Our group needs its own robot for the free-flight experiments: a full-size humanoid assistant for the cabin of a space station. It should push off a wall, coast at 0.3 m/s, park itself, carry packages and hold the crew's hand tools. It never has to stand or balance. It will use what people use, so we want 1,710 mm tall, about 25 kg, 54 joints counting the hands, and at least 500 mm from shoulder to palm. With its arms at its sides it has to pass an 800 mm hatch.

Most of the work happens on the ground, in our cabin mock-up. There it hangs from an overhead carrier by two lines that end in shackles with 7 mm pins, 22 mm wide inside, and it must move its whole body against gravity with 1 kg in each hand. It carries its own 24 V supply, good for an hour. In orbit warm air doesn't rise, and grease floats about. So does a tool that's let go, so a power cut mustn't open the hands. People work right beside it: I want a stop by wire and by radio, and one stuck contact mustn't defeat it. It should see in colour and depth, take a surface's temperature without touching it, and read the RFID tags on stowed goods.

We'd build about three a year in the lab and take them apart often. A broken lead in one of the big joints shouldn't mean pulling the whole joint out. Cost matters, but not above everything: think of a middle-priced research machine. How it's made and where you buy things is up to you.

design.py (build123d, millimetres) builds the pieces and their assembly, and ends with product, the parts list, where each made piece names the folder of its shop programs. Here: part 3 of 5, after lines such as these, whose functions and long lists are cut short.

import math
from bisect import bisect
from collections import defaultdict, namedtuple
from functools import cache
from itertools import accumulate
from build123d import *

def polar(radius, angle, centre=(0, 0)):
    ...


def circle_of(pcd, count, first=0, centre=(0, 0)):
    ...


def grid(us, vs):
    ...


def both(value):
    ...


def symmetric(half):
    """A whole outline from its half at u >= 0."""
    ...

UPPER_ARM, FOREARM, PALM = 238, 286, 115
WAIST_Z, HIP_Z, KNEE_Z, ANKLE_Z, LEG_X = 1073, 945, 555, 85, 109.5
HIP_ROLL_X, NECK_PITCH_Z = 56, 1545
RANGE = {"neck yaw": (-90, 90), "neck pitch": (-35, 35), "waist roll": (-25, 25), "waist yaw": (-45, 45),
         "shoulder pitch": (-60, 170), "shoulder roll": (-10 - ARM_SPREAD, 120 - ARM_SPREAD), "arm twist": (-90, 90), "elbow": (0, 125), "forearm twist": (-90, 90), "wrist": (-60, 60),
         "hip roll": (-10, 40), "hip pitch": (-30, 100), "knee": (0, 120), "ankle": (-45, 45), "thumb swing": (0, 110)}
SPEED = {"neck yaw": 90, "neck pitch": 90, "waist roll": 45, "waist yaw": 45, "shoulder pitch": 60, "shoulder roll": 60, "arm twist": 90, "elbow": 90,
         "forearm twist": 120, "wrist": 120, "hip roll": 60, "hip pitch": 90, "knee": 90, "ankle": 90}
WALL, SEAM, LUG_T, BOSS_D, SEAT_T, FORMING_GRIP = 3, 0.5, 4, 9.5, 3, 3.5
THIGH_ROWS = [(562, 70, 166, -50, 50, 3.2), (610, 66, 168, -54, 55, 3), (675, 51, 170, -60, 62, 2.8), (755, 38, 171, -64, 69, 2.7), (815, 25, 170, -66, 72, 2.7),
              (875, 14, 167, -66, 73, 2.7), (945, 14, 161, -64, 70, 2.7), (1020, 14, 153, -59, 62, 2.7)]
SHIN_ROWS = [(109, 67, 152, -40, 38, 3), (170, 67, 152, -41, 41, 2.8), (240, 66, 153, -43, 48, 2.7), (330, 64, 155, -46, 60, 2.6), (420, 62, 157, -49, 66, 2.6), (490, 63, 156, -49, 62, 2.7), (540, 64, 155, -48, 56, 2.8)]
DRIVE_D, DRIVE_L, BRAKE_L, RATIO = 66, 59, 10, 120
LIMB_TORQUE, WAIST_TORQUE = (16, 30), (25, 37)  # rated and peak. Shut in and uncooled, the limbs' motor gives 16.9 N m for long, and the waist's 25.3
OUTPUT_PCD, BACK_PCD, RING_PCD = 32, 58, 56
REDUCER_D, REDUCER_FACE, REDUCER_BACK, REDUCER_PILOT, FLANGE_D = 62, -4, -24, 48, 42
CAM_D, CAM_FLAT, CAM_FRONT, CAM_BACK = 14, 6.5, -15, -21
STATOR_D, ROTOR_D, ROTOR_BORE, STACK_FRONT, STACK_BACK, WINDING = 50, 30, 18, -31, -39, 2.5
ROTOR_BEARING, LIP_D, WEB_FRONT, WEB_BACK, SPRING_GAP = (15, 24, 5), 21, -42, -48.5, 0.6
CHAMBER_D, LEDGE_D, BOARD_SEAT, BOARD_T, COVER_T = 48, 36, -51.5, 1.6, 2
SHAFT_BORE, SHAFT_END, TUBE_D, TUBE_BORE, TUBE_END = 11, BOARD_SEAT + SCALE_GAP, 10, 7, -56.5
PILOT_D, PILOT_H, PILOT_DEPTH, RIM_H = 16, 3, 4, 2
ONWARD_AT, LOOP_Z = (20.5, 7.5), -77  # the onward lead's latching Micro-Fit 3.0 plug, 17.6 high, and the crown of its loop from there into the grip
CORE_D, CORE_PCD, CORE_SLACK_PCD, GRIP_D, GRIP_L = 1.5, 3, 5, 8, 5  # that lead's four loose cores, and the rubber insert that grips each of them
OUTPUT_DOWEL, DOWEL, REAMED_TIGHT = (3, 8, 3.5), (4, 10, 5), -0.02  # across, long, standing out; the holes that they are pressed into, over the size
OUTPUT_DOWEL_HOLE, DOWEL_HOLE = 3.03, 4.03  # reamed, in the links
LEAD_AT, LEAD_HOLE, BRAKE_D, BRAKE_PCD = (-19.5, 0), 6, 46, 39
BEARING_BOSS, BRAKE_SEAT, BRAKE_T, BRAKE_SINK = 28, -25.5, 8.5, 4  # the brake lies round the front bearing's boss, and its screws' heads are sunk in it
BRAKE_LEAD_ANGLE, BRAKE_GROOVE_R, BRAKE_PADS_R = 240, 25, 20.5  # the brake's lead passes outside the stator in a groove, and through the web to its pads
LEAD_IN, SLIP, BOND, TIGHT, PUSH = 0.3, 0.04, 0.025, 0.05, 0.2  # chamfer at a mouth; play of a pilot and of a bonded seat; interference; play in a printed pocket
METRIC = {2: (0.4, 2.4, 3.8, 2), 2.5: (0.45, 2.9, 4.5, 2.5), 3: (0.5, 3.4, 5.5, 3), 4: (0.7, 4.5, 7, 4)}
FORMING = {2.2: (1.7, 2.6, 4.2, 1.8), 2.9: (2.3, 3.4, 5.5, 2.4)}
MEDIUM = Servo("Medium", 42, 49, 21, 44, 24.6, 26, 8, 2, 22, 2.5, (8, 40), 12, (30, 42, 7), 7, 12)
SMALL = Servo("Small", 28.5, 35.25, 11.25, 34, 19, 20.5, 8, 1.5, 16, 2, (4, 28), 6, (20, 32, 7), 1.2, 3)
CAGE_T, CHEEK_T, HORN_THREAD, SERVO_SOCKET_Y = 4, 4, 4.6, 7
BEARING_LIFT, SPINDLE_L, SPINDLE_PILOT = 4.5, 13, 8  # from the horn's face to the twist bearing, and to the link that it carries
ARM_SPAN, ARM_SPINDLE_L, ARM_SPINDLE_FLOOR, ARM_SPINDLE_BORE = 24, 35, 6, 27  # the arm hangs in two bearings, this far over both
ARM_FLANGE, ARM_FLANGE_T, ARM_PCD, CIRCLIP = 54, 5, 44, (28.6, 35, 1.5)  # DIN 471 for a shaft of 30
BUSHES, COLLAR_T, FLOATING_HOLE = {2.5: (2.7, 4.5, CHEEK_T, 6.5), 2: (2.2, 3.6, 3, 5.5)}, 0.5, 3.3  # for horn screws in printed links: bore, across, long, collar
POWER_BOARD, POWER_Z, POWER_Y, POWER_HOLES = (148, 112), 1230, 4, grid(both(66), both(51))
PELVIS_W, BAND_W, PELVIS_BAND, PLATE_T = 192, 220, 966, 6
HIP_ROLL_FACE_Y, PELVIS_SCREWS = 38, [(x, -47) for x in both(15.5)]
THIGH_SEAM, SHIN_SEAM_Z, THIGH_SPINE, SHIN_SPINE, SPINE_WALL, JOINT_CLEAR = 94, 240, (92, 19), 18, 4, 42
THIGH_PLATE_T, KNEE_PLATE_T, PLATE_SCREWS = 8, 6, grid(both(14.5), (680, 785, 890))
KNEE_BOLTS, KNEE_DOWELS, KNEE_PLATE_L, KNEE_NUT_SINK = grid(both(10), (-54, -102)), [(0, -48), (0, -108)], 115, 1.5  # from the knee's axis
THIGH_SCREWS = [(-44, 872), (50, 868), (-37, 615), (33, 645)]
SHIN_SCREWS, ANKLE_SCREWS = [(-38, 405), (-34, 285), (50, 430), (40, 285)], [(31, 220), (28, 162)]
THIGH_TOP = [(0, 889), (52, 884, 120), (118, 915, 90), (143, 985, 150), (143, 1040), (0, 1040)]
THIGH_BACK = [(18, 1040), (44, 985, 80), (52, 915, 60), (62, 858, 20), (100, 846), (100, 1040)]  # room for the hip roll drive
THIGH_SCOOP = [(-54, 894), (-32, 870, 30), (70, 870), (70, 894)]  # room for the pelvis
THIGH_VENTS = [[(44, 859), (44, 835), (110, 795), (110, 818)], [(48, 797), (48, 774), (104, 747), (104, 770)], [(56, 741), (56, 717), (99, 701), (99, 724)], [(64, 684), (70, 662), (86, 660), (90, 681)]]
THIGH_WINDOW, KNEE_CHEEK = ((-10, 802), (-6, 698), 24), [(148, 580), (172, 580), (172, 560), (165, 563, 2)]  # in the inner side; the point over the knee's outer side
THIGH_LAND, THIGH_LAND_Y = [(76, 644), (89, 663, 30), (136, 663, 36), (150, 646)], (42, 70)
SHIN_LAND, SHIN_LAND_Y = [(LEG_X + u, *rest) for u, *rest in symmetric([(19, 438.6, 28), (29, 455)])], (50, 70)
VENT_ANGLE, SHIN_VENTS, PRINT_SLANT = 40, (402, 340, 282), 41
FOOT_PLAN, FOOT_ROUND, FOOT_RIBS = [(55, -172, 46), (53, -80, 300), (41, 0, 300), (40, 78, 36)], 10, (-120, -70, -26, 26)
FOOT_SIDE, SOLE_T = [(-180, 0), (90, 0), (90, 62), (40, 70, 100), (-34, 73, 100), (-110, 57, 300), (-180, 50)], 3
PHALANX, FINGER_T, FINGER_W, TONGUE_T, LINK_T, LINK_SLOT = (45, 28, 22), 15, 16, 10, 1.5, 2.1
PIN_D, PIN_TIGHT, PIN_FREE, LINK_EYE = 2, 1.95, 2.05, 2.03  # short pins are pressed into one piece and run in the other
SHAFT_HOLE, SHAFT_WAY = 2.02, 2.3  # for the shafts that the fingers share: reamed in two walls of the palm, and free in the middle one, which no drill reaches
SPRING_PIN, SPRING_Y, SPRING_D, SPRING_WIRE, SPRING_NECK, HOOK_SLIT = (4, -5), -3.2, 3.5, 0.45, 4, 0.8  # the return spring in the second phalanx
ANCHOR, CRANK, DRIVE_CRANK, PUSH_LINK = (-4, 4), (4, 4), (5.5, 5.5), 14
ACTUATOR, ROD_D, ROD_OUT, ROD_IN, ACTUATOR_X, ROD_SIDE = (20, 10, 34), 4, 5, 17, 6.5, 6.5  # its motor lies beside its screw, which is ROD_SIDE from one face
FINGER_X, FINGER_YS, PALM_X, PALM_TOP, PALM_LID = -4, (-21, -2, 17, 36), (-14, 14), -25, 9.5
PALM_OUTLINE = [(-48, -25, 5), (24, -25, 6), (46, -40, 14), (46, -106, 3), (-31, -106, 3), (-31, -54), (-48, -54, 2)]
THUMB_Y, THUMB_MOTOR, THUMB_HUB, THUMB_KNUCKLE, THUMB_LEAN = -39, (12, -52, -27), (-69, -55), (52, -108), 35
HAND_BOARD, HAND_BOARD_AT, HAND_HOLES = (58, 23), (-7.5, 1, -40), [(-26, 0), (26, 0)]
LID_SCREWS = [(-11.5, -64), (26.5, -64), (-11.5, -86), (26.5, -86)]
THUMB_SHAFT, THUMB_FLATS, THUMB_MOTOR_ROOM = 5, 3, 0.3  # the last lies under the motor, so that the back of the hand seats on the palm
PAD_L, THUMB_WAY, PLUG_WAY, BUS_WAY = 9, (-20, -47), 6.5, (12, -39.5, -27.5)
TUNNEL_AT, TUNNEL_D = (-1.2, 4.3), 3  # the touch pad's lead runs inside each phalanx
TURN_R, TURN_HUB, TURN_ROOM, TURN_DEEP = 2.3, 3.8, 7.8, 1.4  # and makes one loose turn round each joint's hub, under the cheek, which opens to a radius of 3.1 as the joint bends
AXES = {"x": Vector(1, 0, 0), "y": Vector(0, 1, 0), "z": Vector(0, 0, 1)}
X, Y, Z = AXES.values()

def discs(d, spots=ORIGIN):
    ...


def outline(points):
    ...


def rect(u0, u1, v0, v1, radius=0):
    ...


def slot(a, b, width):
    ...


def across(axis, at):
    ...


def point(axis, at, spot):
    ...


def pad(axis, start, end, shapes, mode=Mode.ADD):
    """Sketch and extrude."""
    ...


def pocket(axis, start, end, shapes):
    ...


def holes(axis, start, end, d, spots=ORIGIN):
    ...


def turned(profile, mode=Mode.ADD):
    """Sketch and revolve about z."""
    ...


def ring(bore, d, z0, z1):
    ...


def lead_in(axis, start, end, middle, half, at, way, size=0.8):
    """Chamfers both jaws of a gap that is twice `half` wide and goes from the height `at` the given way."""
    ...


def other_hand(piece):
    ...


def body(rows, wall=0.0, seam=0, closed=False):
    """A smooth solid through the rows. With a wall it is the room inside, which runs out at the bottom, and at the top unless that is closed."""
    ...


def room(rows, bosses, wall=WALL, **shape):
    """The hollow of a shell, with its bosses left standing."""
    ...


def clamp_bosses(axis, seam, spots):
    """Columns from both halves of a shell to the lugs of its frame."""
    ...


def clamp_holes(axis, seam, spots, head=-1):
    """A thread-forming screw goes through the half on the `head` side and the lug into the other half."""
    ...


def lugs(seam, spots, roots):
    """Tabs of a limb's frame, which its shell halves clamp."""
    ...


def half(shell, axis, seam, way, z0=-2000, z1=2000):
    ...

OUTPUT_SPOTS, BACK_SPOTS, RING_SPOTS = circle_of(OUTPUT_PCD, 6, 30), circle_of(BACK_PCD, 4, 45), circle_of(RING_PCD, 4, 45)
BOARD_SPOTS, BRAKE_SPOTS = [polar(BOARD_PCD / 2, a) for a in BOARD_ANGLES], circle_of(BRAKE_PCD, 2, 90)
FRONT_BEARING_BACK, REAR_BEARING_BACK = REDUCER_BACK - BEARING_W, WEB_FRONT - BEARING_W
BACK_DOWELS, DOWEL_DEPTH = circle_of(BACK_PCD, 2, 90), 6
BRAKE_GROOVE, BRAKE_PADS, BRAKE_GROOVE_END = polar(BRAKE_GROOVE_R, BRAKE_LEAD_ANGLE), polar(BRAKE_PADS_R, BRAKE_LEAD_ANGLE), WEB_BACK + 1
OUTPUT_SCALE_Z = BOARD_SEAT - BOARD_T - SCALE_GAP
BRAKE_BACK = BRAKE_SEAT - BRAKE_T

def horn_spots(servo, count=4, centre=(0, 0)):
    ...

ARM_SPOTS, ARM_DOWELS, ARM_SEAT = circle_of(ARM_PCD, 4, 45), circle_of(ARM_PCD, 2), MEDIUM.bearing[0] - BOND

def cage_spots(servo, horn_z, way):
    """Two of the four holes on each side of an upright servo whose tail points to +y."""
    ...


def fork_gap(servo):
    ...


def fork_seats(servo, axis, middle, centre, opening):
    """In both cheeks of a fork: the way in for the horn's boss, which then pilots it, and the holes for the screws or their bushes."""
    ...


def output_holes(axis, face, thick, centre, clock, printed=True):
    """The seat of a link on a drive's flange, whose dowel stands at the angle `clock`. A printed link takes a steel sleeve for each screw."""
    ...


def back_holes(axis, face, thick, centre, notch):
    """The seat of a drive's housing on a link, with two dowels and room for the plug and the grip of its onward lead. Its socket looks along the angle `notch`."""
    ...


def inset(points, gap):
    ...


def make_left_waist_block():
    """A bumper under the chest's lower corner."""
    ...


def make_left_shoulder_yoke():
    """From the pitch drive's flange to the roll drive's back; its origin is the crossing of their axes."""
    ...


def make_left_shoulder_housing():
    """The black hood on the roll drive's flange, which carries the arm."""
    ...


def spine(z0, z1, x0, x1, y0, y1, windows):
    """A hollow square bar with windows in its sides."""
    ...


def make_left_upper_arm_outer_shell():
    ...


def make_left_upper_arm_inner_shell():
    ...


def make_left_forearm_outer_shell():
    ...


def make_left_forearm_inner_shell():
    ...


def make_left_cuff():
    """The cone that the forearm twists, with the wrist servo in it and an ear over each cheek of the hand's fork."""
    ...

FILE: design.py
# ---------------------------------------------------------------- leg: the left pieces; the right ones are their mirror images
INNER_FACE, OUTER_FACE = LEG_X - DRIVE_L / 2, LEG_X + DRIVE_L / 2  # of the hip pitch and knee drives
ANKLE_SPOTS = [(LEG_X + x, ANKLE_Z + MEDIUM.mounts[1]) for x in both(MEDIUM.mount_z)]
SPLICE_Z, SPLICE_SCREWS = SHIN_SEAM_Z + 10, grid(both(7), (SHIN_SEAM_Z + 22,))
YOKE_X = INNER_FACE - HIP_ROLL_X
HIP_YOKE_SIDE = [(-36, -36, 35), (HIP_ROLL_FACE_Y, -36, 12), (HIP_ROLL_FACE_Y, 36, 12), (-36, 36, 35)]
HIP_YOKE_TAB = 46


def make_hip_yoke():
    """An angle from the roll drive's flange to the pitch drive's back; its origin is the crossing of their axes"""
    with BuildPart() as part:
        pad("x", YOKE_X - PLATE_T, YOKE_X, outline(HIP_YOKE_SIDE))
        pad("y", HIP_ROLL_FACE_Y - PLATE_T, HIP_ROLL_FACE_Y, discs(HIP_YOKE_TAB) + rect(0, YOKE_X, *both(HIP_YOKE_TAB / 2)))
        for notch in (90, 270):  # it serves both hips, the right one upside down
            back_holes("x", YOKE_X, -PLATE_T, (0, 0), notch)
        output_holes("y", HIP_ROLL_FACE_Y, -PLATE_T, (0, 0), 0, printed=False)
    return part.part


def make_cable_bush():
    """Keeps the cable off the edge of the hip yoke's hole"""
    with BuildPart() as part:
        turned([(TUBE_BORE, 1.5), (PILOT_D + 4, 1.5), (PILOT_D + 4, 0), (PILOT_D - 0.1, 0), (PILOT_D - 0.1, -2.5, LEAD_IN), (TUBE_BORE, -2.5)])
        fillet([e for e in part.edges().filter_by(GeomType.CIRCLE) if e.radius < TUBE_BORE / 2 + 0.1], 1.5)
        pocket("z", -2.5, 1.5, rect(0, PILOT_D, -1.8, 1.8))  # slit, so that it goes over the threaded lead
    return part.part


def aslant(piece):
    """The thigh's outer shell is printed across the diagonal of the powder bed, and its own axes lie so."""
    with BuildPart() as part:
        with Locations(Rot(0, PRINT_SLANT, 0)):
            add(piece)
    return part.part


def make_thigh_plate():
    """Joins the hip drive's flange, at its origin, to the knee drive's back"""
    knee, half = KNEE_Z - HIP_Z, DRIVE_D / 2 + 3
    with BuildPart() as part:
        pad("z", 0, THIGH_PLATE_T, outline(symmetric([(25, 25, 24.9), (25, knee + 110, 200), (half, knee + 20, 100), (half, knee - half, half - 0.1)])))
        pocket("z", 0, THIGH_PLATE_T, rect(-14, 14, knee + 39, knee + 108, 8) + [f for top in (-75, -178) for f in slot((0, top - 13), (0, top - 56), 26)])
        output_holes("z", 0, THIGH_PLATE_T, (0, 0), 270, printed=False)
        holes("z", 0, THIGH_PLATE_T, FORMING[2.9][1], [(y, z - HIP_Z) for y, z in PLATE_SCREWS])
        back_holes("z", 0, THIGH_PLATE_T, (0, knee), 90)
    return part.part


@cache
def make_left_thigh_frame():
    """A spine that stiffens the thigh's plate and carries the shells"""
    (inner, deep), top, bottom = THIGH_SPINE, HIP_Z - JOINT_CLEAR, KNEE_Z + JOINT_CLEAR + 10
    with BuildPart() as part:
        spine(bottom, top, inner, OUTER_FACE, -deep, deep, 5)
        pocket("y", -deep, deep, outline([(inner, top - 26), (inner + 20, top - 26, 8), (inner + 30, top), (inner, top)]))  # clears the pelvis
        pad("x", OUTER_FACE - 12, OUTER_FACE, discs(8, PLATE_SCREWS))
        holes("x", OUTER_FACE - 12, OUTER_FACE, FORMING[2.9][0], PLATE_SCREWS)
        pocket("x", OUTER_FACE - 12, OUTER_FACE, rect(-13, 13, bottom - 6, KNEE_Z + 108, 6))  # for the knee's lead and plug
        lugs(THIGH_SEAM, THIGH_SCREWS, both(deep + 1))
    return part.part


@cache
def thigh_shell():
    with BuildPart() as knee:
        pad("x", 0, 200, outline([(-80, KNEE_Z + 21), (-24, KNEE_Z + 24, 60), (12, KNEE_Z + 25, 12), (80, KNEE_Z + 146), (80, 500), (-80, 500)]))
        pocket("y", -80, 8, outline(KNEE_CHEEK))
    with BuildPart() as part:
        add(body(THIGH_ROWS))
        add(room(THIGH_ROWS, clamp_bosses("x", THIGH_SEAM, THIGH_SCREWS)), mode=Mode.SUBTRACT)
        pocket("y", -100, 100, outline(THIGH_TOP))
        pocket("x", 0, 200, outline(THIGH_BACK))
        pocket("x", 0, 40, outline(THIGH_SCOOP))
        add(knee.part, mode=Mode.SUBTRACT)
        pocket("y", *THIGH_LAND_Y, outline(THIGH_LAND))
        pocket("x", 0, 200, outline([(-80, 950), (-30, 1016, 30), (30, 1016, 30), (80, 950), (80, 1040), (-80, 1040)]))
        pocket("x", 0, THIGH_SEAM - 20, slot(*THIGH_WINDOW))
        for way in (-1, 1):
            normal = Vector(*polar(1, way * (90 - VENT_ANGLE)))
            slant = Plane((0, 0, 0), x_dir=Vector(*polar(1, -way * VENT_ANGLE)), z_dir=-way * normal)
            add([Solid.extrude((slant * face).translate(normal * 95), normal * 70) for vent in THIGH_VENTS for face in outline([(*p, 4) for p in vent])], mode=Mode.SUBTRACT)
        clamp_holes("x", THIGH_SEAM, THIGH_SCREWS)
    return part.part


@cache
def make_left_thigh_outer_shell():
    return aslant(half(thigh_shell(), "x", THIGH_SEAM, 1))


@cache
def make_left_thigh_inner_shell():
    return half(thigh_shell(), "x", THIGH_SEAM, -1)

def make_knee_plate():
    """Joins the knee drive's flange, at its origin, to the shin's frame"""
    with BuildPart() as part:
        pad("z", 0, KNEE_PLATE_T, outline(symmetric([(24, 24, 23.9), (24, -20, 40), (SHIN_SPINE, -JOINT_CLEAR, 40), (SHIN_SPINE, -KNEE_PLATE_L, 6)])))
        output_holes("z", 0, KNEE_PLATE_T, (0, 0), 90, printed=False)
        holes("z", 0, KNEE_PLATE_T, METRIC[4][1], KNEE_BOLTS)
        holes("z", 0, KNEE_PLATE_T, DOWEL[0] + REAMED_TIGHT, KNEE_DOWELS)
    return part.part


@cache
def make_left_shin_frame():
    """A spine from the knee's plate, which is bolted through it, to the socket of the ankle's frame"""
    top, low, outer, near = KNEE_Z - JOINT_CLEAR, KNEE_Z - KNEE_PLATE_L, LEG_X + SHIN_SPINE, LEG_X - SHIN_SPINE
    bolts, dowels = ([(y, KNEE_Z + z) for y, z in spots] for spots in (KNEE_BOLTS, KNEE_DOWELS))
    with BuildPart() as part:
        spine(SPLICE_Z + 26, low + SPINE_WALL, near, outer, *both(SHIN_SPINE), 3)
        pad("z", SPLICE_Z, SPLICE_Z + 27, rect(near, outer, *both(SHIN_SPINE), 4))
        pocket("z", SPLICE_Z, SPLICE_Z + 30, rect(near + SPINE_WALL, outer - SPINE_WALL, *both(SHIN_SPINE - SPINE_WALL), 2))
        pad("z", low, top, rect(INNER_FACE, outer, *both(SHIN_SPINE), 2))
        pad("y", *both(SHIN_SPINE - SPINE_WALL), outline([(INNER_FACE, low), (near + 1, low), (near + 1, low - 16)]))
        pocket("x", INNER_FACE, outer, rect(-13, 13, low + 24, top - 23, 5))
        holes("x", INNER_FACE, outer, METRIC[4][1], bolts)
        holes("x", outer - KNEE_NUT_SINK, outer, 11.5, bolts)
        holes("x", INNER_FACE, outer, DOWEL_HOLE, dowels)
        holes("x", near, outer, METRIC[4][1], SPLICE_SCREWS)
        lugs(LEG_X, SHIN_SCREWS, both(SHIN_SPINE + 2))
    return part.part


def make_ankle_frame():
    """Plugs into the shin's frame, and holds the ankle servo"""
    inner, outer, tail, plug = (MEDIUM.wide + PUSH) / 2, MEDIUM.wide / 2 + CAGE_T, ANKLE_Z + MEDIUM.tail, SHIN_SPINE - SPINE_WALL - 0.15
    with BuildPart() as part:
        spine(tail + 16, SPLICE_Z, LEG_X - SHIN_SPINE, LEG_X + SHIN_SPINE, *both(SHIN_SPINE), 2)
        pad("z", SPLICE_Z, SPLICE_Z + 24, rect(LEG_X - plug, LEG_X + plug, -plug, plug, 2.2))
        chamfer(part.edges().group_by(Axis.Z)[-1], 1)
        pad("x", LEG_X - SHIN_SPINE, LEG_X + SHIN_SPINE, outline([(-outer, SHIN_ROWS[0][0] + 1), (-inner, SHIN_ROWS[0][0] + 1), (-inner, tail + 13), (inner, tail + 13), (inner, SHIN_ROWS[0][0] + 1), (outer, SHIN_ROWS[0][0] + 1), (outer, tail + 17, 3), (-outer, tail + 17, 3)]))
        lead_in("x", LEG_X - SHIN_SPINE, LEG_X + SHIN_SPINE, 0, inner, SHIN_ROWS[0][0] + 1, 1)
        holes("y", -outer, outer, METRIC[2.5][1], ANKLE_SPOTS)
        holes("x", LEG_X - SHIN_SPINE, LEG_X + SHIN_SPINE, METRIC[4][1], SPLICE_SCREWS)
        lugs(LEG_X, ANKLE_SCREWS, both(SHIN_SPINE + 2))
    return part.part


@cache
def shin_shell():
    with BuildPart() as part:
        add(body(SHIN_ROWS))
        add(room(SHIN_ROWS, clamp_bosses("x", LEG_X, SHIN_SCREWS + ANKLE_SCREWS)), mode=Mode.SUBTRACT)
        pocket("x", 0, 200, outline([(-70, KNEE_Z - 17), (-38, KNEE_Z - 20, 30), (-8, KNEE_Z - 42, 30), (24, KNEE_Z - 45, 16), (80, KNEE_Z - 146), (80, 600), (-70, 600)])
               + [f for z in SHIN_VENTS for f in slot((-16, z + 10), (24, z - 12), 17)])
        pocket("y", *SHIN_LAND_Y, outline(SHIN_LAND))
        clamp_holes("x", LEG_X, SHIN_SCREWS + ANKLE_SCREWS)
    return part.part


@cache
def make_left_shin_outer_shell():
    return half(shin_shell(), "x", LEG_X, 1, z0=SHIN_SEAM_Z + SEAM / 2)


@cache
def make_left_shin_inner_shell():
    return half(shin_shell(), "x", LEG_X, -1, z0=SHIN_SEAM_Z + SEAM / 2)


@cache
def make_left_ankle_outer_shell():
    return half(shin_shell(), "x", LEG_X, 1, z1=SHIN_SEAM_Z - SEAM / 2)


@cache
def make_left_ankle_inner_shell():
    return half(shin_shell(), "x", LEG_X, -1, z1=SHIN_SEAM_Z - SEAM / 2)


def shoe(wall):
    with BuildPart() as part:
        pad("z", SOLE_T, ANKLE_Z, inset(symmetric(FOOT_PLAN), wall) if wall else outline(symmetric(FOOT_PLAN)))
        pad("x", -60, 60, outline([(y, z - wall, *r) for y, z, *r in FOOT_SIDE]), Mode.INTERSECT)
        upper, sides = ([e for f in part.faces() if (f.normal_at().Z > 0.5) == top for e in f.edges()] for top in (True, False))
        fillet([e for e in upper if any(e.is_same(other) for other in sides)], FOOT_ROUND - wall)
    return part.part


def make_foot():
    """Both feet are alike. The shoe is open below, where ribs and a rim carry the sole."""
    outer = MEDIUM.face + CHEEK_T
    with BuildPart() as hollow:
        add(shoe(WALL))
        pocket("z", SOLE_T, ANKLE_Z, rect(-1, 1, -180, 90) + [f for y in FOOT_RIBS for f in rect(-60, 60, y - 1, y + 1)])
        pocket("z", 55, ANKLE_Z, rect(-outer, outer, -26, 26))
    with BuildPart() as part:
        add(shoe(0))
        add(hollow.part, mode=Mode.SUBTRACT)
        pad("x", -outer, outer, outline([(-24, 60), (24, 60), (22, 72), (9, ANKLE_Z + 16, 12), (-9, ANKLE_Z + 16, 12), (-22, 72)]) + discs(32, [(0, ANKLE_Z)]))
        pocket("x", *fork_gap(MEDIUM), rect(-24, 24, 60, ANKLE_Z + 30, 4))
        lead_in("y", -16, 16, 0, fork_gap(MEDIUM)[1], ANKLE_Z + 16, -1)
        fork_seats(MEDIUM, "x", 0, (0, ANKLE_Z), (0, 1))
    return part.part


def make_sole():
    with BuildPart() as part:
        pad("z", 0, SOLE_T, outline(symmetric(FOOT_PLAN)))
    return part.part


# ---------------------------------------------------------------- hand. A finger's piece has its origin on its own joint, and points to -z
KNUCKLE_R, FORK_GAP, FORK_DEPTH = FINGER_T / 2, TONGUE_T + 0.6, 9.2
PALM_PIN, PALM_EDGE = 75, PALM_OUTLINE[2][0]
PALM_PIN_Y = PALM_EDGE - PALM_PIN


def rod_pin(crank):
    """Where the push link meets the actuator's rod, seen from the knuckle."""
    return ACTUATOR_X, crank[1] + math.sqrt(PUSH_LINK ** 2 - (ACTUATOR_X - crank[0]) ** 2)


def case_pin(crank):
    return ACTUATOR_X, rod_pin(crank)[1] + ROD_OUT + ACTUATOR[2] - 3


def link_length(phalanx):
    return math.dist(ANCHOR, (CRANK[0], CRANK[1] - phalanx))


def finger_root(crank):
    """The slit tongue that every phalanx starts with: its pivot, the crank that curls it, and on one side the room for the lead's turn."""
    pad("y", *both(TONGUE_T / 2), discs(7.6) + discs(5.6, [crank]) + outline([(-2.3, -KNUCKLE_R - 1), (KNUCKLE_R - 0.5, -KNUCKLE_R - 1), (crank[0] + 2.8, crank[1]), (crank[0] - 2, crank[1] + 2), (-2.3, 2.7)]))
    pocket("y", *both(LINK_SLOT / 2), rect(-10, 10, -KNUCKLE_R - 0.5, 10))
    with BuildSketch(across("y", TONGUE_T / 2)) as sketch:
        add(discs(TURN_ROOM) + rect(-TURN_ROOM, 1.5, 0, 10) + rect(-TURN_ROOM, 0, -KNUCKLE_R - 0.5, 0))
        add(discs(TURN_HUB) + discs(PIN_D + 2.4, [crank]), mode=Mode.SUBTRACT)
    extrude(sketch.sketch, amount=TURN_DEEP, dir=-Y, mode=Mode.SUBTRACT)
    holes("y", *both(FINGER_W), PIN_FREE)
    holes("y", *both(FINGER_W), PIN_TIGHT, [crank])


def hook_slit(shapes):
    pocket("y", SPRING_Y - HOOK_SLIT / 2, SPRING_Y + HOOK_SLIT / 2, shapes)


def make_phalanx(length, crank, anchored):
    with BuildPart() as part:
        pad("z", -KNUCKLE_R - 0.5, -length - KNUCKLE_R, rect(*both(FINGER_T / 2), *both(FINGER_W / 2), 2.4))
        pad("y", *both(FINGER_W), slot((0, 0), (0, -length), FINGER_T + 0.02), Mode.INTERSECT)
        pocket("y", *both(FORK_GAP / 2), rect(-10, 10, -length - 10, FORK_DEPTH - length))
        finger_root(crank)
        pocket("y", *both(LINK_SLOT / 2), rect(-6, 6, -length, -KNUCKLE_R))
        holes("y", *both(FINGER_W), PIN_TIGHT, [(0, -length), (ANCHOR[0], ANCHOR[1] - length)][:1 + anchored])
        holes("z", -KNUCKLE_R - 0.5, FORK_DEPTH - length, TUNNEL_D, [TUNNEL_AT])
    return part.part


def make_first_phalanx():
    return make_phalanx(PHALANX[0], DRIVE_CRANK, True)


def make_second_phalanx():
    """The return spring lies in a trough in its back."""
    (x, z), floor = SPRING_PIN, SPRING_PIN[0] - SPRING_D / 2 - 0.4
    with BuildPart() as part:
        add(make_phalanx(PHALANX[1], CRANK, False))
        pocket("y", -FORK_GAP / 2, 0, rect(floor, FINGER_T, FORK_DEPTH - PHALANX[1], z - SPRING_NECK + 1.5))
        hook_slit(rect(floor, FINGER_T, z - SPRING_NECK, z + 2))
        holes("y", *both(TONGUE_T / 2), PIN_TIGHT, [SPRING_PIN])
    return part.part


def make_third_phalanx():
    end = PAD_L - PHALANX[2]
    with BuildPart() as part:
        pad("z", -KNUCKLE_R - 0.5, end, rect(*both(FINGER_T / 2), *both(FINGER_W / 2), 2.4))
        pad("z", end, end - 4, rect(-3, 3, -4, 4, 1))
        finger_root(CRANK)
        hook_slit(slot(CRANK, (CRANK[0] - 5, CRANK[1] + 2), SPRING_D + 0.9) + rect(CRANK[0] - 4, FINGER_T, CRANK[1], FINGER_T) + rect(CRANK[0], FINGER_T, CRANK[1] - 2.2, FINGER_T))
        pocket("y", -TONGUE_T / 2, 0, rect(-KNUCKLE_R, CRANK[0] - SPRING_NECK + 0.5, CRANK[1] - SPRING_D / 2 - 0.1, KNUCKLE_R))  # the spring's coils lie here in a fist
        holes("z", -KNUCKLE_R - 0.5, end - 4, TUNNEL_D, [TUNNEL_AT])
    return part.part


SPRING_L = SPRING_PIN[1] + PHALANX[1] - CRANK[1]


def make_finger_spring():
    """As fitted, from the last joint's crank pin at z = 0 to its own pin. It pulls with 2.8 N, and with 8.5 N in a fist, and so takes up the play of all three linkages on the side that a grasp loads."""
    radius = SPRING_D / 2 - 0.25
    with BuildPart() as part:
        turned(ring(SPRING_D - 1, SPRING_D, SPRING_NECK, SPRING_L - SPRING_NECK))
        for pin, way in ((0, 1), (SPRING_L, -1)):
            middle = pin + way * (radius - (PIN_D + SPRING_WIRE) / 2)
            with BuildLine(Plane.XZ) as hook:
                Line((radius, pin + way * (SPRING_NECK + 0.4)), (radius, middle))
                ThreePointArc((radius, middle), (0, middle - way * radius), polar(radius, way * 140, (0, middle)))
            with BuildSketch(Plane.XY.offset(pin + way * (SPRING_NECK + 0.4))):
                add(discs(SPRING_WIRE, [(radius, 0)]))
            sweep(path=hook.line)
    return part.part


def make_touch_pad():
    with BuildPart() as part:
        pad("z", 0, -PAD_L, rect(*both(FINGER_T / 2), *both(FINGER_W / 2), 4.5))
        fillet(part.edges().group_by(Axis.Z)[0], 4)
        pocket("z", 0, -4.2, rect(-3.05, 3.05, -4.05, 4.05, 1))
    return part.part


def link_outline(length):
    eye, bar, neck = 2.2, 1.2, 4
    top = [(length + eye, eye, eye - 0.1), (length - 1.2, eye, 1.5), (length - neck, bar, 1.5), (neck, bar, 1.5), (1.2, eye, 1.5), (-eye, eye, eye - 0.1)]
    return [*top, *((x, -y, r) for x, y, r in reversed(top))]


def make_link(length):
    with BuildPart() as part:
        pad("z", *both(LINK_T / 2), outline(link_outline(length)))
        holes("z", *both(LINK_T / 2), LINK_EYE, [(0, 0), (length, 0)])
    return part.part


def make_push_link():
    return make_link(PUSH_LINK)


def make_long_link():
    return make_link(link_length(PHALANX[0]))


def make_short_link():
    return make_link(link_length(PHALANX[1]))


def make_actuator_case():
    """Its origin is the rod's pin, with the rod drawn in."""
    thick, wide, long = ACTUATOR
    with BuildPart() as part:
        pad("z", ROD_OUT, ROD_OUT + long, rect(ROD_SIDE - thick, ROD_SIDE, *both(wide / 2), 1.5))
        holes("z", ROD_OUT, ROD_OUT + ROD_IN + 0.1, ROD_D + 0.06)
        holes("y", *both(wide), PIN_D + 0.05, [(0, ROD_OUT + long - 3)])
    return part.part


def make_actuator_rod():
    with BuildPart() as part:
        pad("z", 2, ROD_OUT + ROD_IN, discs(ROD_D))
        pad("y", -3, 3, rect(-2.2, 2.2, -2.2, 4, 1))
        pocket("y", *both(LINK_SLOT / 2), rect(-3, 3, -3, 2.8))
        holes("y", -3, 3, LINK_EYE)
    return part.part


def make_thumb_motor():
    side, face, back = THUMB_MOTOR
    with BuildPart() as part:
        pad("z", 0, back - face, rect(*both(side / 2), *both(side / 2), 1.5))
        holes("z", 0, 6, THUMB_SHAFT + 0.06)
    return part.part


def make_thumb_shaft():
    with BuildPart() as part:
        pad("z", -11, 5.9, discs(THUMB_SHAFT))
        pocket("z", -11, -2, [f for way in (-1, 1) for f in rect(way * THUMB_FLATS / 2, way * THUMB_SHAFT, *both(THUMB_SHAFT))])
    return part.part


def actuator_room(x, z, crank, ys, back, motor=-1):
    """Behind a knuckle at (x, z), as far out as `back`: the case's pocket, the rod's way and the fork. The motor lies on the palm's side of the screw, or with motor = 1 on the other."""
    thick, wide, long = ACTUATOR
    front, rod = z + rod_pin(crank)[1] + ROD_OUT, x + ACTUATOR_X
    for y in ys:
        pocket("y", y - (wide + PUSH) / 2, y + (wide + PUSH) / 2, rect(rod - (ROD_SIDE if motor > 0 else thick - ROD_SIDE) - PUSH / 2, x + back, front - 1, front + long + PUSH / 2))
        pocket("y", y - FORK_GAP / 2, y + FORK_GAP / 2, rect(x - KNUCKLE_R - 3, x + back, z - 20, z + FORK_DEPTH + 1) + rect(rod - ROD_SIDE - PUSH / 2, x + back, z, front - 1))


KNUCKLE_PINS = [(FINGER_X + u, v - PALM) for u, v in ((0, 0), ANCHOR, case_pin(DRIVE_CRANK))]


@cache
def make_left_palm():
    (face, _), cheek = PALM_X, SMALL.face + CHEEK_T
    side, motor_face, motor_back = THUMB_MOTOR
    x, y, z = HAND_BOARD_AT
    board_spots = [(y + u, z + v) for u, v in HAND_HOLES]
    with BuildPart() as part:
        pad("x", face, PALM_LID, outline(PALM_OUTLINE))
        chamfer(part.edges().group_by(Axis.X)[0], 1.5)
        pad("y", PALM_PIN_Y - 2, PALM_EDGE, outline([(FINGER_X - KNUCKLE_R, -100), (FINGER_X - KNUCKLE_R, -PALM - KNUCKLE_R, 7.4), (FINGER_X + KNUCKLE_R, -PALM - KNUCKLE_R, 7.4), (PALM_LID, -104), (PALM_LID, -100)]))
        for way in (-1, 1):
            pad("y", way * fork_gap(SMALL)[1], way * cheek, outline([(face + 2, PALM_TOP - 2), (PALM_LID, PALM_TOP - 2), (12, 12, 11), (-12, 12, 11)]))
        pad("z", THUMB_HUB[0] - 0.3, THUMB_HUB[0] - 6, slot((0, THUMB_Y), (0, -30), 9))
        fork_seats(SMALL, "y", 0, (0, 0), (0, 1))
        actuator_room(FINGER_X, -PALM, DRIVE_CRANK, FINGER_YS, 20)
        pocket("x", x - 2, PALM_LID, rect(y - HAND_BOARD[0] / 2 - 1, y + HAND_BOARD[0] / 2 + 9, z - HAND_BOARD[1] / 2 - 1, z + HAND_BOARD[1] / 2 + 1, 3))
        pad("x", x - 2, x, discs(5, board_spots))
        pocket("x", -side / 2 - THUMB_MOTOR_ROOM, PALM_LID, rect(THUMB_Y - (side + PUSH) / 2, THUMB_Y + (side + PUSH) / 2, motor_face, motor_back + PUSH) + rect(THUMB_Y - 3, THUMB_Y + 3, motor_face - 3, motor_face))
        pocket("x", 0, PALM_LID, [f for u in FINGER_YS for f in rect(u - 2, u + 2, -60, -48)] + rect(THUMB_Y, -24, -36, -30))
        pocket("z", THUMB_HUB[1] + 1, THUMB_HUB[0] - 14, outline([(face, PALM_PIN_Y - 2), (face + 5, PALM_PIN_Y - 2), (face, PALM_PIN_Y + 5)]))  # the thumb swings over this edge
        holes("x", face + 1, x, FORMING[2.2][0], board_spots)
        holes("x", 0, PALM_LID, FORMING[2.2][0], LID_SCREWS)
        holes("y", FINGER_YS[2], PALM_EDGE, SHAFT_HOLE, KNUCKLE_PINS)
        holes("y", FINGER_YS[1], FINGER_YS[2], SHAFT_WAY, KNUCKLE_PINS)
        holes("y", PALM_PIN_Y - 2, FINGER_YS[1], PIN_TIGHT, KNUCKLE_PINS)  # the shafts are pressed into the two walls on the thumb's side
        holes("z", THUMB_HUB[0], THUMB_HUB[0] - 6, PIN_TIGHT, [(0, THUMB_Y)])
    return part.part


@cache
def make_left_hand_back():
    (side, motor_face, motor_back), edge = THUMB_MOTOR, PALM_EDGE
    with BuildPart() as part:
        pad("x", PALM_LID, PALM_X[1], outline(PALM_OUTLINE))
        chamfer(part.edges().group_by(Axis.X)[-1], 1.5)
        pad("x", side / 2, PALM_LID, rect(THUMB_Y - 5, THUMB_Y + 2, motor_face + 2, motor_back - 10))
        pad("y", edge + PUSH, edge + 2.2, outline([(PALM_X[1] - 1.5, -58, 1), (-1, -58, 3), (-1, -96, 8), (FINGER_X - KNUCKLE_R, -105, 8), (FINGER_X - KNUCKLE_R, -PALM - KNUCKLE_R, 7.4),
                                                  (FINGER_X + KNUCKLE_R, -PALM - KNUCKLE_R, 7.4), (PALM_X[1] - 1.5, -104, 4)]))  # covers the ends of the knuckles' shafts
        pad("y", edge - 2, edge + 1, rect(PALM_LID, PALM_X[1] - 1.5, -102, -60))
        holes("x", PALM_LID, PALM_X[1], FORMING[2.2][1], LID_SCREWS)
        holes("x", PALM_LID + 2.5, PALM_X[1], 4.8, LID_SCREWS)
        pocket("x", PALM_LID, PALM_X[1], rect(HAND_BOARD_AT[1] - BUS_WAY[0] / 2, HAND_BOARD_AT[1] + BUS_WAY[0] / 2, *BUS_WAY[1:], 2) + discs(PLUG_WAY, [THUMB_WAY]))
    return part.part


def thumb_knuckle():
    """The place of the thumb's first joint, seen from its swing axis, along whose +x it reaches out."""
    return Pos(THUMB_KNUCKLE[0], 0, THUMB_KNUCKLE[1]) * Rot(0, -THUMB_LEAN, 0)


def make_thumb_base():
    rear, back = case_pin(CRANK)[1] + 6, ACTUATOR_X + ACTUATOR[0] - ROD_SIDE + 2
    with BuildPart() as barrel:
        pad("y", *both(FINGER_W / 2), outline([(-KNUCKLE_R, -KNUCKLE_R, 7.4), (KNUCKLE_R, -KNUCKLE_R, 7.4), (back, 14, 10), (back, rear, 4), (-2.5, rear, 2), (-2.5, 24), (-KNUCKLE_R, 14)]))
        chamfer([e for y in both(FINGER_W / 2) for e in barrel.edges().filter_by_position(Axis.Y, y - 0.1, y + 0.1)], 0.8)
        actuator_room(0, 0, CRANK, [0], back - 2 + PUSH / 2, motor=1)
        holes("y", *both(FINGER_W), PIN_TIGHT, [(0, 0), ANCHOR, case_pin(CRANK)])
        holes("z", rear - 4, rear, PLUG_WAY, [(ACTUATOR_X, 0)])
    with BuildPart() as part:
        add(thumb_knuckle() * barrel.part)
        pad("z", *THUMB_HUB, discs(10))
        pad("y", -4, 4, outline([(0, THUMB_HUB[1] - 4), (16, THUMB_HUB[1] - 4), (27, THUMB_HUB[0] - 5), (8, THUMB_HUB[0]), (0, THUMB_HUB[0])]))
        with BuildSketch(across("z", THUMB_HUB[1])):
            add(discs(THUMB_SHAFT + PUSH))
            add(rect(*both((THUMB_FLATS + PUSH) / 2), *both(THUMB_SHAFT)), mode=Mode.INTERSECT)
        extrude(amount=-8.5, mode=Mode.SUBTRACT)
        holes("z", THUMB_HUB[0], THUMB_HUB[0] + 4.5, PIN_FREE)
    return part.part


def make_hand_board():
    with BuildPart() as part:
        pad("z", 0, BOARD_T, rect(*both(HAND_BOARD[0] / 2), *both(HAND_BOARD[1] / 2), 2))
        holes("z", 0, BOARD_T, 2.4, HAND_HOLES)
    return part.part


# ---------------------------------------------------------------- the right side's pieces
def make_right_waist_block():
    return other_hand(make_left_waist_block())


def make_right_shoulder_yoke():
    return other_hand(make_left_shoulder_yoke())


def make_right_shoulder_housing():
    return other_hand(make_left_shoulder_housing())


def make_right_thigh_frame():
    return other_hand(make_left_thigh_frame())


def make_right_shin_frame():
    return other_hand(make_left_shin_frame())


def make_right_palm():
    return other_hand(make_left_palm())


def make_right_hand_back():
    return other_hand(make_left_hand_back())


def make_right_upper_arm_outer_shell():
    return other_hand(make_left_upper_arm_outer_shell())


def make_right_upper_arm_inner_shell():
    return other_hand(make_left_upper_arm_inner_shell())


def make_right_forearm_outer_shell():
    return other_hand(make_left_forearm_outer_shell())


def make_right_forearm_inner_shell():
    return other_hand(make_left_forearm_inner_shell())


def make_right_cuff():
    return other_hand(make_left_cuff())


def make_right_thigh_outer_shell():
    return other_hand(make_left_thigh_outer_shell())


def make_right_thigh_inner_shell():
    return other_hand(make_left_thigh_inner_shell())


def make_right_shin_outer_shell():
    return other_hand(make_left_shin_outer_shell())


def make_right_shin_inner_shell():
    return other_hand(make_left_shin_inner_shell())


def make_right_ankle_outer_shell():
    return other_hand(make_left_ankle_outer_shell())


def make_right_ankle_inner_shell():
    return other_hand(make_left_ankle_inner_shell())


# ---------------------------------------------------------------- assembly: every copy is put on a body, in a step of the order
places, bodies = defaultdict(list), defaultdict(list)
joins, joints, drives, couples, loops, springs, cables, order = ([] for _ in range(8))
covers = {}


class Frame:
    """A place to work from. With hand = -1, all that is given in it is mirrored across its own x = 0."""

    def __init__(self, location=Location(), hand=1):
        self.location, self.hand, self.plane = location, hand, Plane(location)

    def point(self, *p):
        x, y, z = Vector(*p)
        return self.plane.from_local_coords((self.hand * x, y, z))

    def way(self, *v):
        return self.point(*v) - self.point(0, 0, 0)

    def spin(self, *v):
        """An axis of rotation: the same angle moves both hands alike."""
        return self.way(*v) * self.hand

    def at(self, origin, z=Z, x=None):
        """The frame of a piece that both sides share."""
        x = x if x is not None else (Y if abs(Vector(z).X) > 0.9 else X)
        return Frame(Plane(self.point(origin), self.way(x), self.way(z)).location)

    def moved(self, *origin):
        return Frame(Plane(self.point(*origin), self.plane.x_dir, self.plane.z_dir).location, self.hand)


WORLD = Frame()


def put(piece, frame, body):
    places[piece].append(frame.location)
    bodies[body].append(f"{piece}-{len(places[piece])}")
    return bodies[body][-1]


def step(steps, names, way=None, travel=60):
    names = [names] if isinstance(names, str) else names
    steps.append({"put": names} if way is None else {"put": names, "from": tuple(way), "travel": travel})
    return names[0]


def step_sideways(steps, name, way, clear):
    """For the hips: in from the side, then back onto the dowels."""
    steps.append({"put": [name], "path": [(0, -clear - 0.5, 0), (150 * way, 0, 0)]})


def group(name, steps):
    order.append({"group": name, "steps": steps})
    return "@" + name


def screws(steps, piece, frame, axis, at, way, spots, body, travel=25):
    """Screws whose heads bear at `at` on the axis and look the given way along it."""
    out = AXES[axis] * way
    names = [put(piece, frame.at(point(axis, at, spot), out), body) for spot in spots]
    step(steps, names, frame.way(out), travel)
    return names


def fitted(steps, piece, host, how, frame, axis, at, way, spots, body):
    """Dowels, sleeves and bushes that go into their host the way that screws do."""
    joins.extend([name, host, how] for name in screws(steps, piece, frame, axis, at, way, spots, body, 14))


def bearing(steps, piece, frame, way, inner_body, outer_body, travel=40):
    pair = put(f"{piece} inner ring", frame, inner_body), put(f"{piece} outer ring", frame, outer_body)
    step(steps, list(pair), way, travel)
    return pair


def hinge(name, on, moves, at, axis, limits=None):
    joints.append({"name": name, "type": "hinge", "on": on, "moves": moves, "at": tuple(at), "axis": tuple(axis), **({"range": list(limits)} if limits else {})})


def rounded_path(points, radii):
    """Points and directions along a line whose corners are rounded, each to its radius."""
    out = [(points[0], (points[1] - points[0]).normalized(), 0)]
    for k, radius in list(enumerate(radii))[1:-1]:
        a, b = (points[k] - points[k - 1]).normalized(), (points[k + 1] - points[k]).normalized()
        angle = math.acos(max(-1, min(1, a.dot(b))))
        if angle < 0.01:
            out.append((points[k], a, k))
            continue
        inward, start, count = (b - a * a.dot(b)).normalized(), points[k] - a * radius * math.tan(angle / 2), math.ceil(angle / 0.8)
        for t in (angle * j / count for j in range(count + 1)):
            spot = start + (a * math.sin(t) + inward * (1 - math.cos(t))) * radius
            if (spot - out[-1][0]).dot(out[-1][1]) > 0.8:
                out.append((spot, a * math.cos(t) + inward * math.sin(t), k))
    return [*out, (points[-1], (points[-1] - points[-2]).normalized(), len(points) - 1)]


def drawn(d, path, finish="black rubber"):
    cables.append({"d": d, "finish": finish, "through": [[body, [round(v, 2) for v in at], [round(v, 3) for v in way]] for body, at, way in path if body]})


def cable(d, *runs, finish="black rubber"):
    """Each run is (body, frame, corners). A run without a body is a free loop between its neighbours."""
    owners, points = zip(*((body, frame.point(p)) for body, frame, spots in runs for p in spots))
    drawn(d, [(owners[k], at, way) for at, way, k in rounded_path(points, [3.4 * d] * len(points))], finish)


def strain_wave_drive(name, frame, case, output, brake=False, flange=None, dowelled=True):
    """Builds one drive aside. `case` and `output` are the bodies that its housing and its flange belong to; `flange` turns the latter. With a brake it has the long motor."""
    extra, rotor, steps, shaft_steps, plate_steps, cam_steps, gear_steps = BRAKE_L * brake, f"{name} rotor", [], [], [], [], []
    motor, front = frame.moved(0, 0, -extra), frame.way(Z)
    shaft = step(shaft_steps, put("Brake shaft" if brake else "Rotor shaft", frame, rotor))
    magnets = step(shaft_steps, put("Long rotor" if brake else "Rotor", motor.moved(0, 0, STACK_BACK), rotor), -front, 30)
    plate = step(plate_steps, put("Brake plate" if brake else "Front plate", frame, case))
    front_rings = bearing(plate_steps, "Rotor bearing", frame.moved(0, 0, FRONT_BEARING_BACK), -front, rotor, case)
    if brake:
        unit = [put("Brake body", frame, case), put("Brake disc", frame, rotor)]
        step(plate_steps, unit, -front, 30)
        screws(plate_steps, "Screw M2x8", frame, "z", BRAKE_BACK + BRAKE_SINK, -1, BRAKE_SPOTS, case)
        joins.append([unit[1], shaft, "glue"])
    housing = step(steps, put("Long drive housing" if brake else "Drive housing", motor, case))
    stator = step(steps, put("Long stator" if brake else "Stator", motor, case), front, 30)
    step(steps, put("Wave spring", motor.moved(0, 0, REAR_BEARING_BACK - SPRING_GAP), case), front, 30)
    rear_rings = bearing(steps, "Rotor bearing", motor.moved(0, 0, REAR_BEARING_BACK), front, rotor, case)
    step(steps, group(f"{name} shaft", shaft_steps), front, 40)
    step(steps, group(f"{name} plate", plate_steps), front, 40)
    reducer = [put("Reducer case", frame, case), put("Reducer output", flange or frame, output), put("Wave generator", frame, rotor)]
    step(cam_steps, reducer[2])
    joins.append([step(cam_steps, put("Tube seal", frame.moved(0, 0, CAM_FRONT), rotor), front, 15), reducer[2], "press"])
    step(steps, group(f"{name} cam", cam_steps), front, 20)
    step(gear_steps, reducer[:2])  # without its wave generator, so that a tubular anvil backs the flange from inside the flexspline
    tube = step(gear_steps, put("Long cable tube" if brake else "Cable tube", frame, output), front, 80)
    fitted(gear_steps, "Dowel 3x8", reducer[1], "press", flange or frame, "z", OUTPUT_DOWEL[2] - OUTPUT_DOWEL[1], 1, [polar(OUTPUT_PCD / 2, 0)], output)
    step(steps, group(f"{name} gear", gear_steps), front, 80)
    screws(steps, "Screw M3x35" if brake else "Screw M3x30", frame, "z", REDUCER_FACE, 1, RING_SPOTS, case, 50)
    motor_ring = step(steps, put("Motor encoder ring", motor.moved(0, 0, SHAFT_END), rotor), -front, 20)
    step(steps, put("Driver board", motor.at((0, 0, BOARD_SEAT), -Z, X), case), -front, 20)
    step(steps, put("Encoder shim", motor.moved(0, 0, OUTPUT_SCALE_Z), output), -front, 20)
    output_ring = step(steps, put("Output encoder ring", motor.at((0, 0, OUTPUT_SCALE_Z), -Z), output), -front, 20)
    covers[name] = step(steps, put("Drive cover", motor, case), -front, 20), motor, case
    screws(steps, "Screw M2x12", motor, "z", COVER_T - DRIVE_L + 0.2, -1, BOARD_SPOTS, case)
    if dowelled:
        fitted(steps, "Dowel 4x10", housing, "press", motor, "z", DOWEL[1] - DOWEL[2] - DRIVE_L, -1, BACK_DOWELS, case)
    joins.extend([part, shaft, "glue"] for part in (magnets, reducer[2], motor_ring, front_rings[0], rear_rings[0]))
    joins.extend([[stator, housing, "glue"], [front_rings[1], plate, "glue"], [tube, reducer[1], "press"], [output_ring, tube, "glue"]])  # the last weakly and against its shim, so that it comes off for a change of the board
    hinge(rotor, case, rotor, frame.point(0, 0, STACK_FRONT), front)
    couples.append({"follows": rotor, "drive": name, "ratio": -RATIO, "between": [reducer[2], reducer[1]], "unit": True})
    rated, peak = WAIST_TORQUE if brake else LIMB_TORQUE
    drives.append({"joint": name, "by": [stator, magnets], "rated": rated, "peak": peak, "speed": SPEED[name.removeprefix("left ").removeprefix("right ")], "brake": brake})
    cable(2, (case, motor, [(LEAD_AT[0], -1, STACK_BACK - WINDING), (LEAD_AT[0], -1, BOARD_SEAT)]))
    if brake:
        outside = BRAKE_GROOVE_R + 1.5
        way = [(BRAKE_D / 2, BRAKE_SEAT + extra - 2), (outside, BRAKE_SEAT + extra - 4), (outside, WEB_FRONT + 1), (BRAKE_PADS_R, BRAKE_GROOVE_END - 0.5), (BRAKE_PADS_R, BOARD_SEAT)]
        cable(1.2, (case, motor, [(*polar(radius, BRAKE_LEAD_ANGLE), z) for radius, z in way]))
    return group(f"{name} drive", steps)


BRANCH, SERVO_LEAD, LIGHT_LEAD, THIN_LEAD, TOUCH_LEAD = 3.5, 3, 2.5, 2, 0.6  # cables, across. The first four have ETFE supply cores of 0.75, 0.5, 0.25 and 0.14 mm2
PLUG_Y = POWER_Y + BOARD_T
PLUGS = {"left arm": (46, 1276), "right arm": (-46, 1276), "neck": (15, 1276), "fan": (-15, 1276), "left leg": (46, 1184), "right leg": (-46, 1184), "waist": (15, 1184), "battery": (-15, 1184),
         "front stop": (66, 1264), "stop": (66, 1244), "switch": (66, 1224), "charge": (-62, 1256), "computer": (-66, 1226)}  # on the power board, (x, z)
HAND_PLUGS = {"thumb": THUMB_WAY, "index": (-9.5, -47), "middle": (1, -47), "ring": (11.5, -47), "little": (22, -47), "swing": (-18, -32), "bus": (1, -33.5)}  # on the hand's board, (y, z)
SOCKET_DEPTH = BOARD_SEAT - BOARD_T - 2.6  # of a drive's socket, behind its flange
torso_steps = []


def axis_joint(side, name, on, moves, frame, at, axis):
    hinge(f"{side} {name}".strip(), on, moves, frame.point(at), frame.spin(axis), RANGE[name])
    other, arm_out = {"left": "right", "right": "left"}.get(side), {f"{s} shoulder roll": 60 for s in ([side] if side else ["left", "right"])}
    first = {"waist roll": arm_out, "hip roll": arm_out | {f"{other} hip roll": 15}, "shoulder roll": {f"{side} elbow": 90}, "arm twist": arm_out, "forearm twist": arm_out, "wrist": arm_out}
    if name in first:  # the hands hang beside the thighs, and the feet beside each other
        joints[-1]["after"] = first[name]

def from_board(plug, *spots):
    x, z = PLUGS[plug]
    return "torso", WORLD, [(x, PLUG_Y, z), (x, spots[0], z), *((math.copysign(1, x) * p[0], *p[1:]) for p in spots[1:])]


def onward(name, *runs):
    """A drive's onward lead: four loose cores of fine strands, with no jacket, which lie slack in the tube and are straight in the middle of the joint's range.
    Their crimped contacts are threaded through from the flange once the joint is closed, and clicked into the plug. The grip takes the twist at this end, a tie on the next link at the other."""
    (_, frame, case), joint = covers[name], next(j for j in joints if j["name"] == name)
    behind = [(*ONWARD_AT, BOARD_SEAT - BOARD_T), (*ONWARD_AT, LOOP_Z), (0, 0, LOOP_Z), (0, 0, -DRIVE_L - GRIP_L), (0, 0, -DRIVE_L), (0, 0, -DRIVE_L * 0.6)]
    owners, points = zip(*((body, at.point(p)) for body, at, spots in ((case, frame, behind), *runs) for p in spots))
    beyond, square = len(points) - len(behind), -2 * math.degrees(math.atan2(ONWARD_AT[1], ONWARD_AT[0]))
    twist = -sum(joint["range"]) / 2 * frame.way(Z).dot(Vector(joint["axis"]))
    spreads = [CORE_PCD * math.sqrt(2), *[CORE_PCD] * 4, CORE_SLACK_PCD, *[CORE_D * math.sqrt(2)] * beyond]
    turns = [0, 0, square, square, square, square + twist / 2, *[square + twist] * beyond]
    side, cores = frame.way(X), [[] for _ in range(4)]
    path = rounded_path(points, [4.1 * CORE_D] * len(behind) + [7 * CORE_D] * beyond)
    for (at, way, k), (_, before, _) in zip(path, [path[0], *path]):
        side -= (before + way) * (side.dot(way) / (1 + before.dot(way)))
        for core, (u, v) in zip(cores, circle_of(spreads[k], 4, 45 + turns[k])):
            core.append((owners[k], at + side * u + way.cross(side) * v, way))
    for core in cores:
        drawn(CORE_D, core)


def fit_grip(steps, name):
    """The step at which that drive's onward lead is threaded, plugged and gripped."""
    cover, frame, case = covers[name]
    joins.append([step(steps, put("Lead grip", frame.moved(0, 0, -DRIVE_L), case), frame.way(-Z), 10), cover, "press"])


def flange_screws(steps, frame, thick, body, printed=None):
    """On a metal link, or on the steel sleeves of the printed one that is named."""
    if printed:
        fitted(steps, f"Sleeve 7x{thick}", printed, "glue", frame, "z", 0, 1, OUTPUT_SPOTS, body)
    screws(steps, f"Flange screw M4x{2 * thick}" if printed else f"Screw M4x{max(14, thick + 6)}", frame, "z", thick, 1, OUTPUT_SPOTS, body)


def back_screws(steps, piece, frame, thick, body):
    screws(steps, piece, frame, "z", -DRIVE_L - thick, -1, BACK_SPOTS, body)


def lock_nuts(steps, frame, axis, at, way, spots, body):
    screws(steps, "Washer M4", frame, axis, at, way, spots, body, 60)
    screws(steps, "Lock nut M4", frame, axis, at + way * 0.8, way, spots, body, 60)


def inserts(steps, piece, host, axis, face, way, spots, body):
    """Knurled and set hot."""
    joins.extend([name, host, "press"] for name in screws(steps, piece, WORLD, axis, face, way, spots, body, 12))


def servo(steps, side, name, kind, frame, case, horn, way, drop=None):
    unit = [put(f"{kind.name} servo case", frame, case), put(f"{kind.name} servo horn", frame, horn)]
    if drop is None:
        step(steps, unit, way, 70)
    else:
        steps.append({"put": unit, "path": [tuple(drop), tuple(way * 80)]})
    drives.append({"joint": f"{side} {name}".strip(), "by": unit, "rated": kind.rated, "peak": kind.peak, "speed": SPEED[name], "brake": False})


def fork_screws(steps, kind, frame, body, fork=None):
    """Four in the horn, two in the idler. At elbow and ankle they clamp bushes that are bonded into the fork."""
    for way in (1, -1):
        spots, seat = horn_spots(kind)[::1 if way > 0 else 2], kind.face + CHEEK_T
        if fork:
            fitted(steps, f"Collar bush M{kind.screw}", fork, "glue", frame, "z", way * seat, way, spots, body)
        screws(steps, f"Screw M{kind.screw}x8", frame, "z", way * (seat + COLLAR_T * bool(fork)), way, spots, body, 15)


def twist_joint(steps, side, name, kind, frame, horn_z, way, cage, case, horn, spindle):
    """Sleeve, bearings and spindle go into the cage first; the servo then slides in and is lifted into the spindle's pilot. Gives the frame of the horn's face."""
    up, face, unit = frame.way(Z * way), frame.at((0, 0, horn_z), Z * way), []
    sleeve, rings = step(unit, put(f"{kind.name} bearing sleeve", face, case)), []
    for lift, out in ((BEARING_LIFT, -1), (BEARING_LIFT + ARM_SPAN - kind.bearing[2], 1)) if kind is MEDIUM else ((BEARING_LIFT, 1),):
        rings.append(bearing(unit, f"{kind.name} twist bearing", face.moved(0, 0, lift), up * out, horn, case))
    shaft = step(unit, put(spindle, face, horn), up, 40)
    if kind is MEDIUM:
        joins.append([step(unit, put("Circlip", face.moved(0, 0, BEARING_LIFT - CIRCLIP[2]), horn), -up, 10), shaft, "snap"])
        fitted(unit, "Dowel 4x10", shaft, "press", face, "z", ARM_SPINDLE_L - ARM_FLANGE_T, 1, ARM_DOWELS, horn)
    step(steps, group(f"{side} {name} spindle".strip(), unit), up, 40)
    joins.extend([[sleeve, cage, "glue"], *([outer, sleeve, "glue"] for _, outer in rings), *([inner, shaft, "glue"] for inner, _ in rings)])
    servo(steps, side, name, kind, frame.at((0, 0, horn_z - way * kind.face), Z * way, -Y), case, horn, frame.way(Y), up * -(kind.boss_h + 0.3))
    return face


def cage_screws(steps, kind, frame, horn_z, way, body):
    """Tightened after the horn's screws, in holes so wide that the servo stays where the spindle has centred it."""
    for out in (-1, 1):
        screws(steps, "Washer screw M2.5x8", frame, "x", out * (kind.wide / 2 + CAGE_T), out, cage_spots(kind, horn_z, way), body)


def clamp_shells(steps, frame, name, seam, spots, body, outer=None):
    """Two halves over a limb's frame; the screws' heads lie in the inner one."""
    step(steps, put(f"{name} outer shell", outer or frame, body), frame.way(X), 130)
    step(steps, put(f"{name} inner shell", frame, body), frame.way(-X), 130)
    screws(steps, "Forming screw 2.9x16", frame, "x", seam - LUG_T / 2 - SEAT_T, -1, spots, body, 100)


def finger(name, frame, base, thumb=False):
    """Builds a finger aside, from its tip back to its actuator. Gives the group."""
    lengths, crank, steps = PHALANX[thumb:], CRANK if thumb else DRIVE_CRANK, []
    pieces = ("First phalanx", "Second phalanx", "Third phalanx")[thumb:]
    links = ("Long link", "Short link")[thumb:]
    segments = [f"{name} {k + 1}" for k in range(len(lengths))]
    pivots = [frame.moved(0, 0, -sum(lengths[:k])) for k in range(len(lengths))]
    parents, axis, up = [base, *segments], frame.way(Y), frame.way(Z)

    def pin(length, at, spot, host, body):
        joins.append([step(steps, put(f"Pin 2x{length}", at.at((spot[0], -length / 2, spot[1]), Y), body), axis, 20), host, "press"])

    child = step(steps, put(pieces[-1], pivots[-1], segments[-1]))
    joins.append([step(steps, put("Touch pad", pivots[-1].moved(0, 0, PAD_L - lengths[-1]), segments[-1]), -up, 10), child, "glue"])
    for k in reversed(range(len(links))):
        link, run = f"{name} link {k + 1}", Vector(CRANK[0] - ANCHOR[0], 0, CRANK[1] - ANCHOR[1] - lengths[k])
        step(steps, put(links[k], pivots[k].at((ANCHOR[0], 0, ANCHOR[1]), Y, run), link), up, 15)
        sprung = k + 1 == len(links)
        if sprung:
            seat = pivots[k + 1].moved(CRANK[0], SPRING_Y, CRANK[1])
            springs.append({"copy": step(steps, put("Finger spring", seat, segments[k]), up, 15),
                            "from": [segments[k + 1], tuple(seat.point(0, 0, 0))], "to": [segments[k], tuple(seat.point(0, 0, SPRING_L))]})
        pin(TONGUE_T, pivots[k + 1], CRANK, child, segments[k + 1])
        child = step(steps, put(pieces[k], pivots[k], segments[k]), frame.way(-run.normalized()), 70)
        for spot in ((0, 0), ANCHOR)[:1 + (k + 1 < len(links))]:
            pin(FINGER_W, pivots[k + 1], spot, child, segments[k])
        if sprung:
            pin(TONGUE_T, pivots[k], SPRING_PIN, child, segments[k])
        hinge(link, parents[k], link, pivots[k].point(ANCHOR[0], 0, ANCHOR[1]), axis)
        loops.append({"between": [link, segments[k + 1]], "at": tuple(pivots[k + 1].point(CRANK[0], 0, CRANK[1])), "axis": tuple(axis)})
    x, z = rod_pin(crank)
    push, rod = f"{name} push link", f"{name} rod"
    step(steps, put("Push link", frame.at((crank[0], 0, crank[1]), Y, (x - crank[0], 0, z - crank[1])), push), up, 15)
    pin(TONGUE_T, frame, crank, child, segments[0])
    unit = [put("Finger actuator case", frame.at((x, 0, z), Z, -X if thumb else X), base), put("Finger actuator rod", frame.moved(x, 0, z), rod)]
    step(steps, unit, up, 15)
    step(steps, put("Dowel 2x10", frame.at((x, -TONGUE_T / 2, z), Y), rod), axis, 20)  # slides in; the walls beside the rod keep it there
    for k, segment in enumerate(segments):
        hinge(segment, parents[k], segment, pivots[k].point(0, 0, 0), axis, (0, 90))
    hinge(push, segments[0], push, frame.point(crank[0], 0, crank[1]), axis)
    joints.append({"name": rod, "type": "slide", "on": base, "moves": rod, "at": tuple(frame.point(x, 0, z + ROD_OUT)), "axis": tuple(-up), "range": [0, 2 * crank[1]]})
    loops.append({"between": [push, rod], "at": tuple(frame.point(x, 0, z)), "axis": tuple(axis)})
    drives.append({"joint": segments[0], "by": unit, "rated": 0.5 if thumb else 0.7, "peak": 1 if thumb else 1.4, "speed": 80, "brake": False})
    (u, v), low, high = TUNNEL_AT, TUNNEL_AT[1] - TOUCH_LEAD / 2, TUNNEL_AT[1] + TOUCH_LEAD / 2
    lead = [(segments[-1], pivots[-1], (u, v + 0.7, PAD_L - lengths[-1]), Z)]
    for k in reversed(range(len(lengths))):
        lead.append((segments[k], pivots[k], (u, v, -KNUCKLE_R - 0.5), Z))
        for j in range(7):
            (a, b), (c, d) = polar(TURN_R, 180 - 60 * j), polar(1, 90 - 60 * j)
            lead.append((segments[k] if j < 4 else parents[k], pivots[k], (a, low + (high - low) * j / 6, b), (c, 0, d)))
        lead.append((parents[k], pivots[k], (u, v, FORK_DEPTH), Z) if k else (base, frame, (1.3, v, FORK_DEPTH + 3), Z))
    lead.append((base, frame, (1.3, v - 0.3, z + ROD_OUT), Z))
    drawn(TOUCH_LEAD, [(body, at.point(spot), at.way(way)) for body, at, spot, way in lead])
    return group(name, steps)
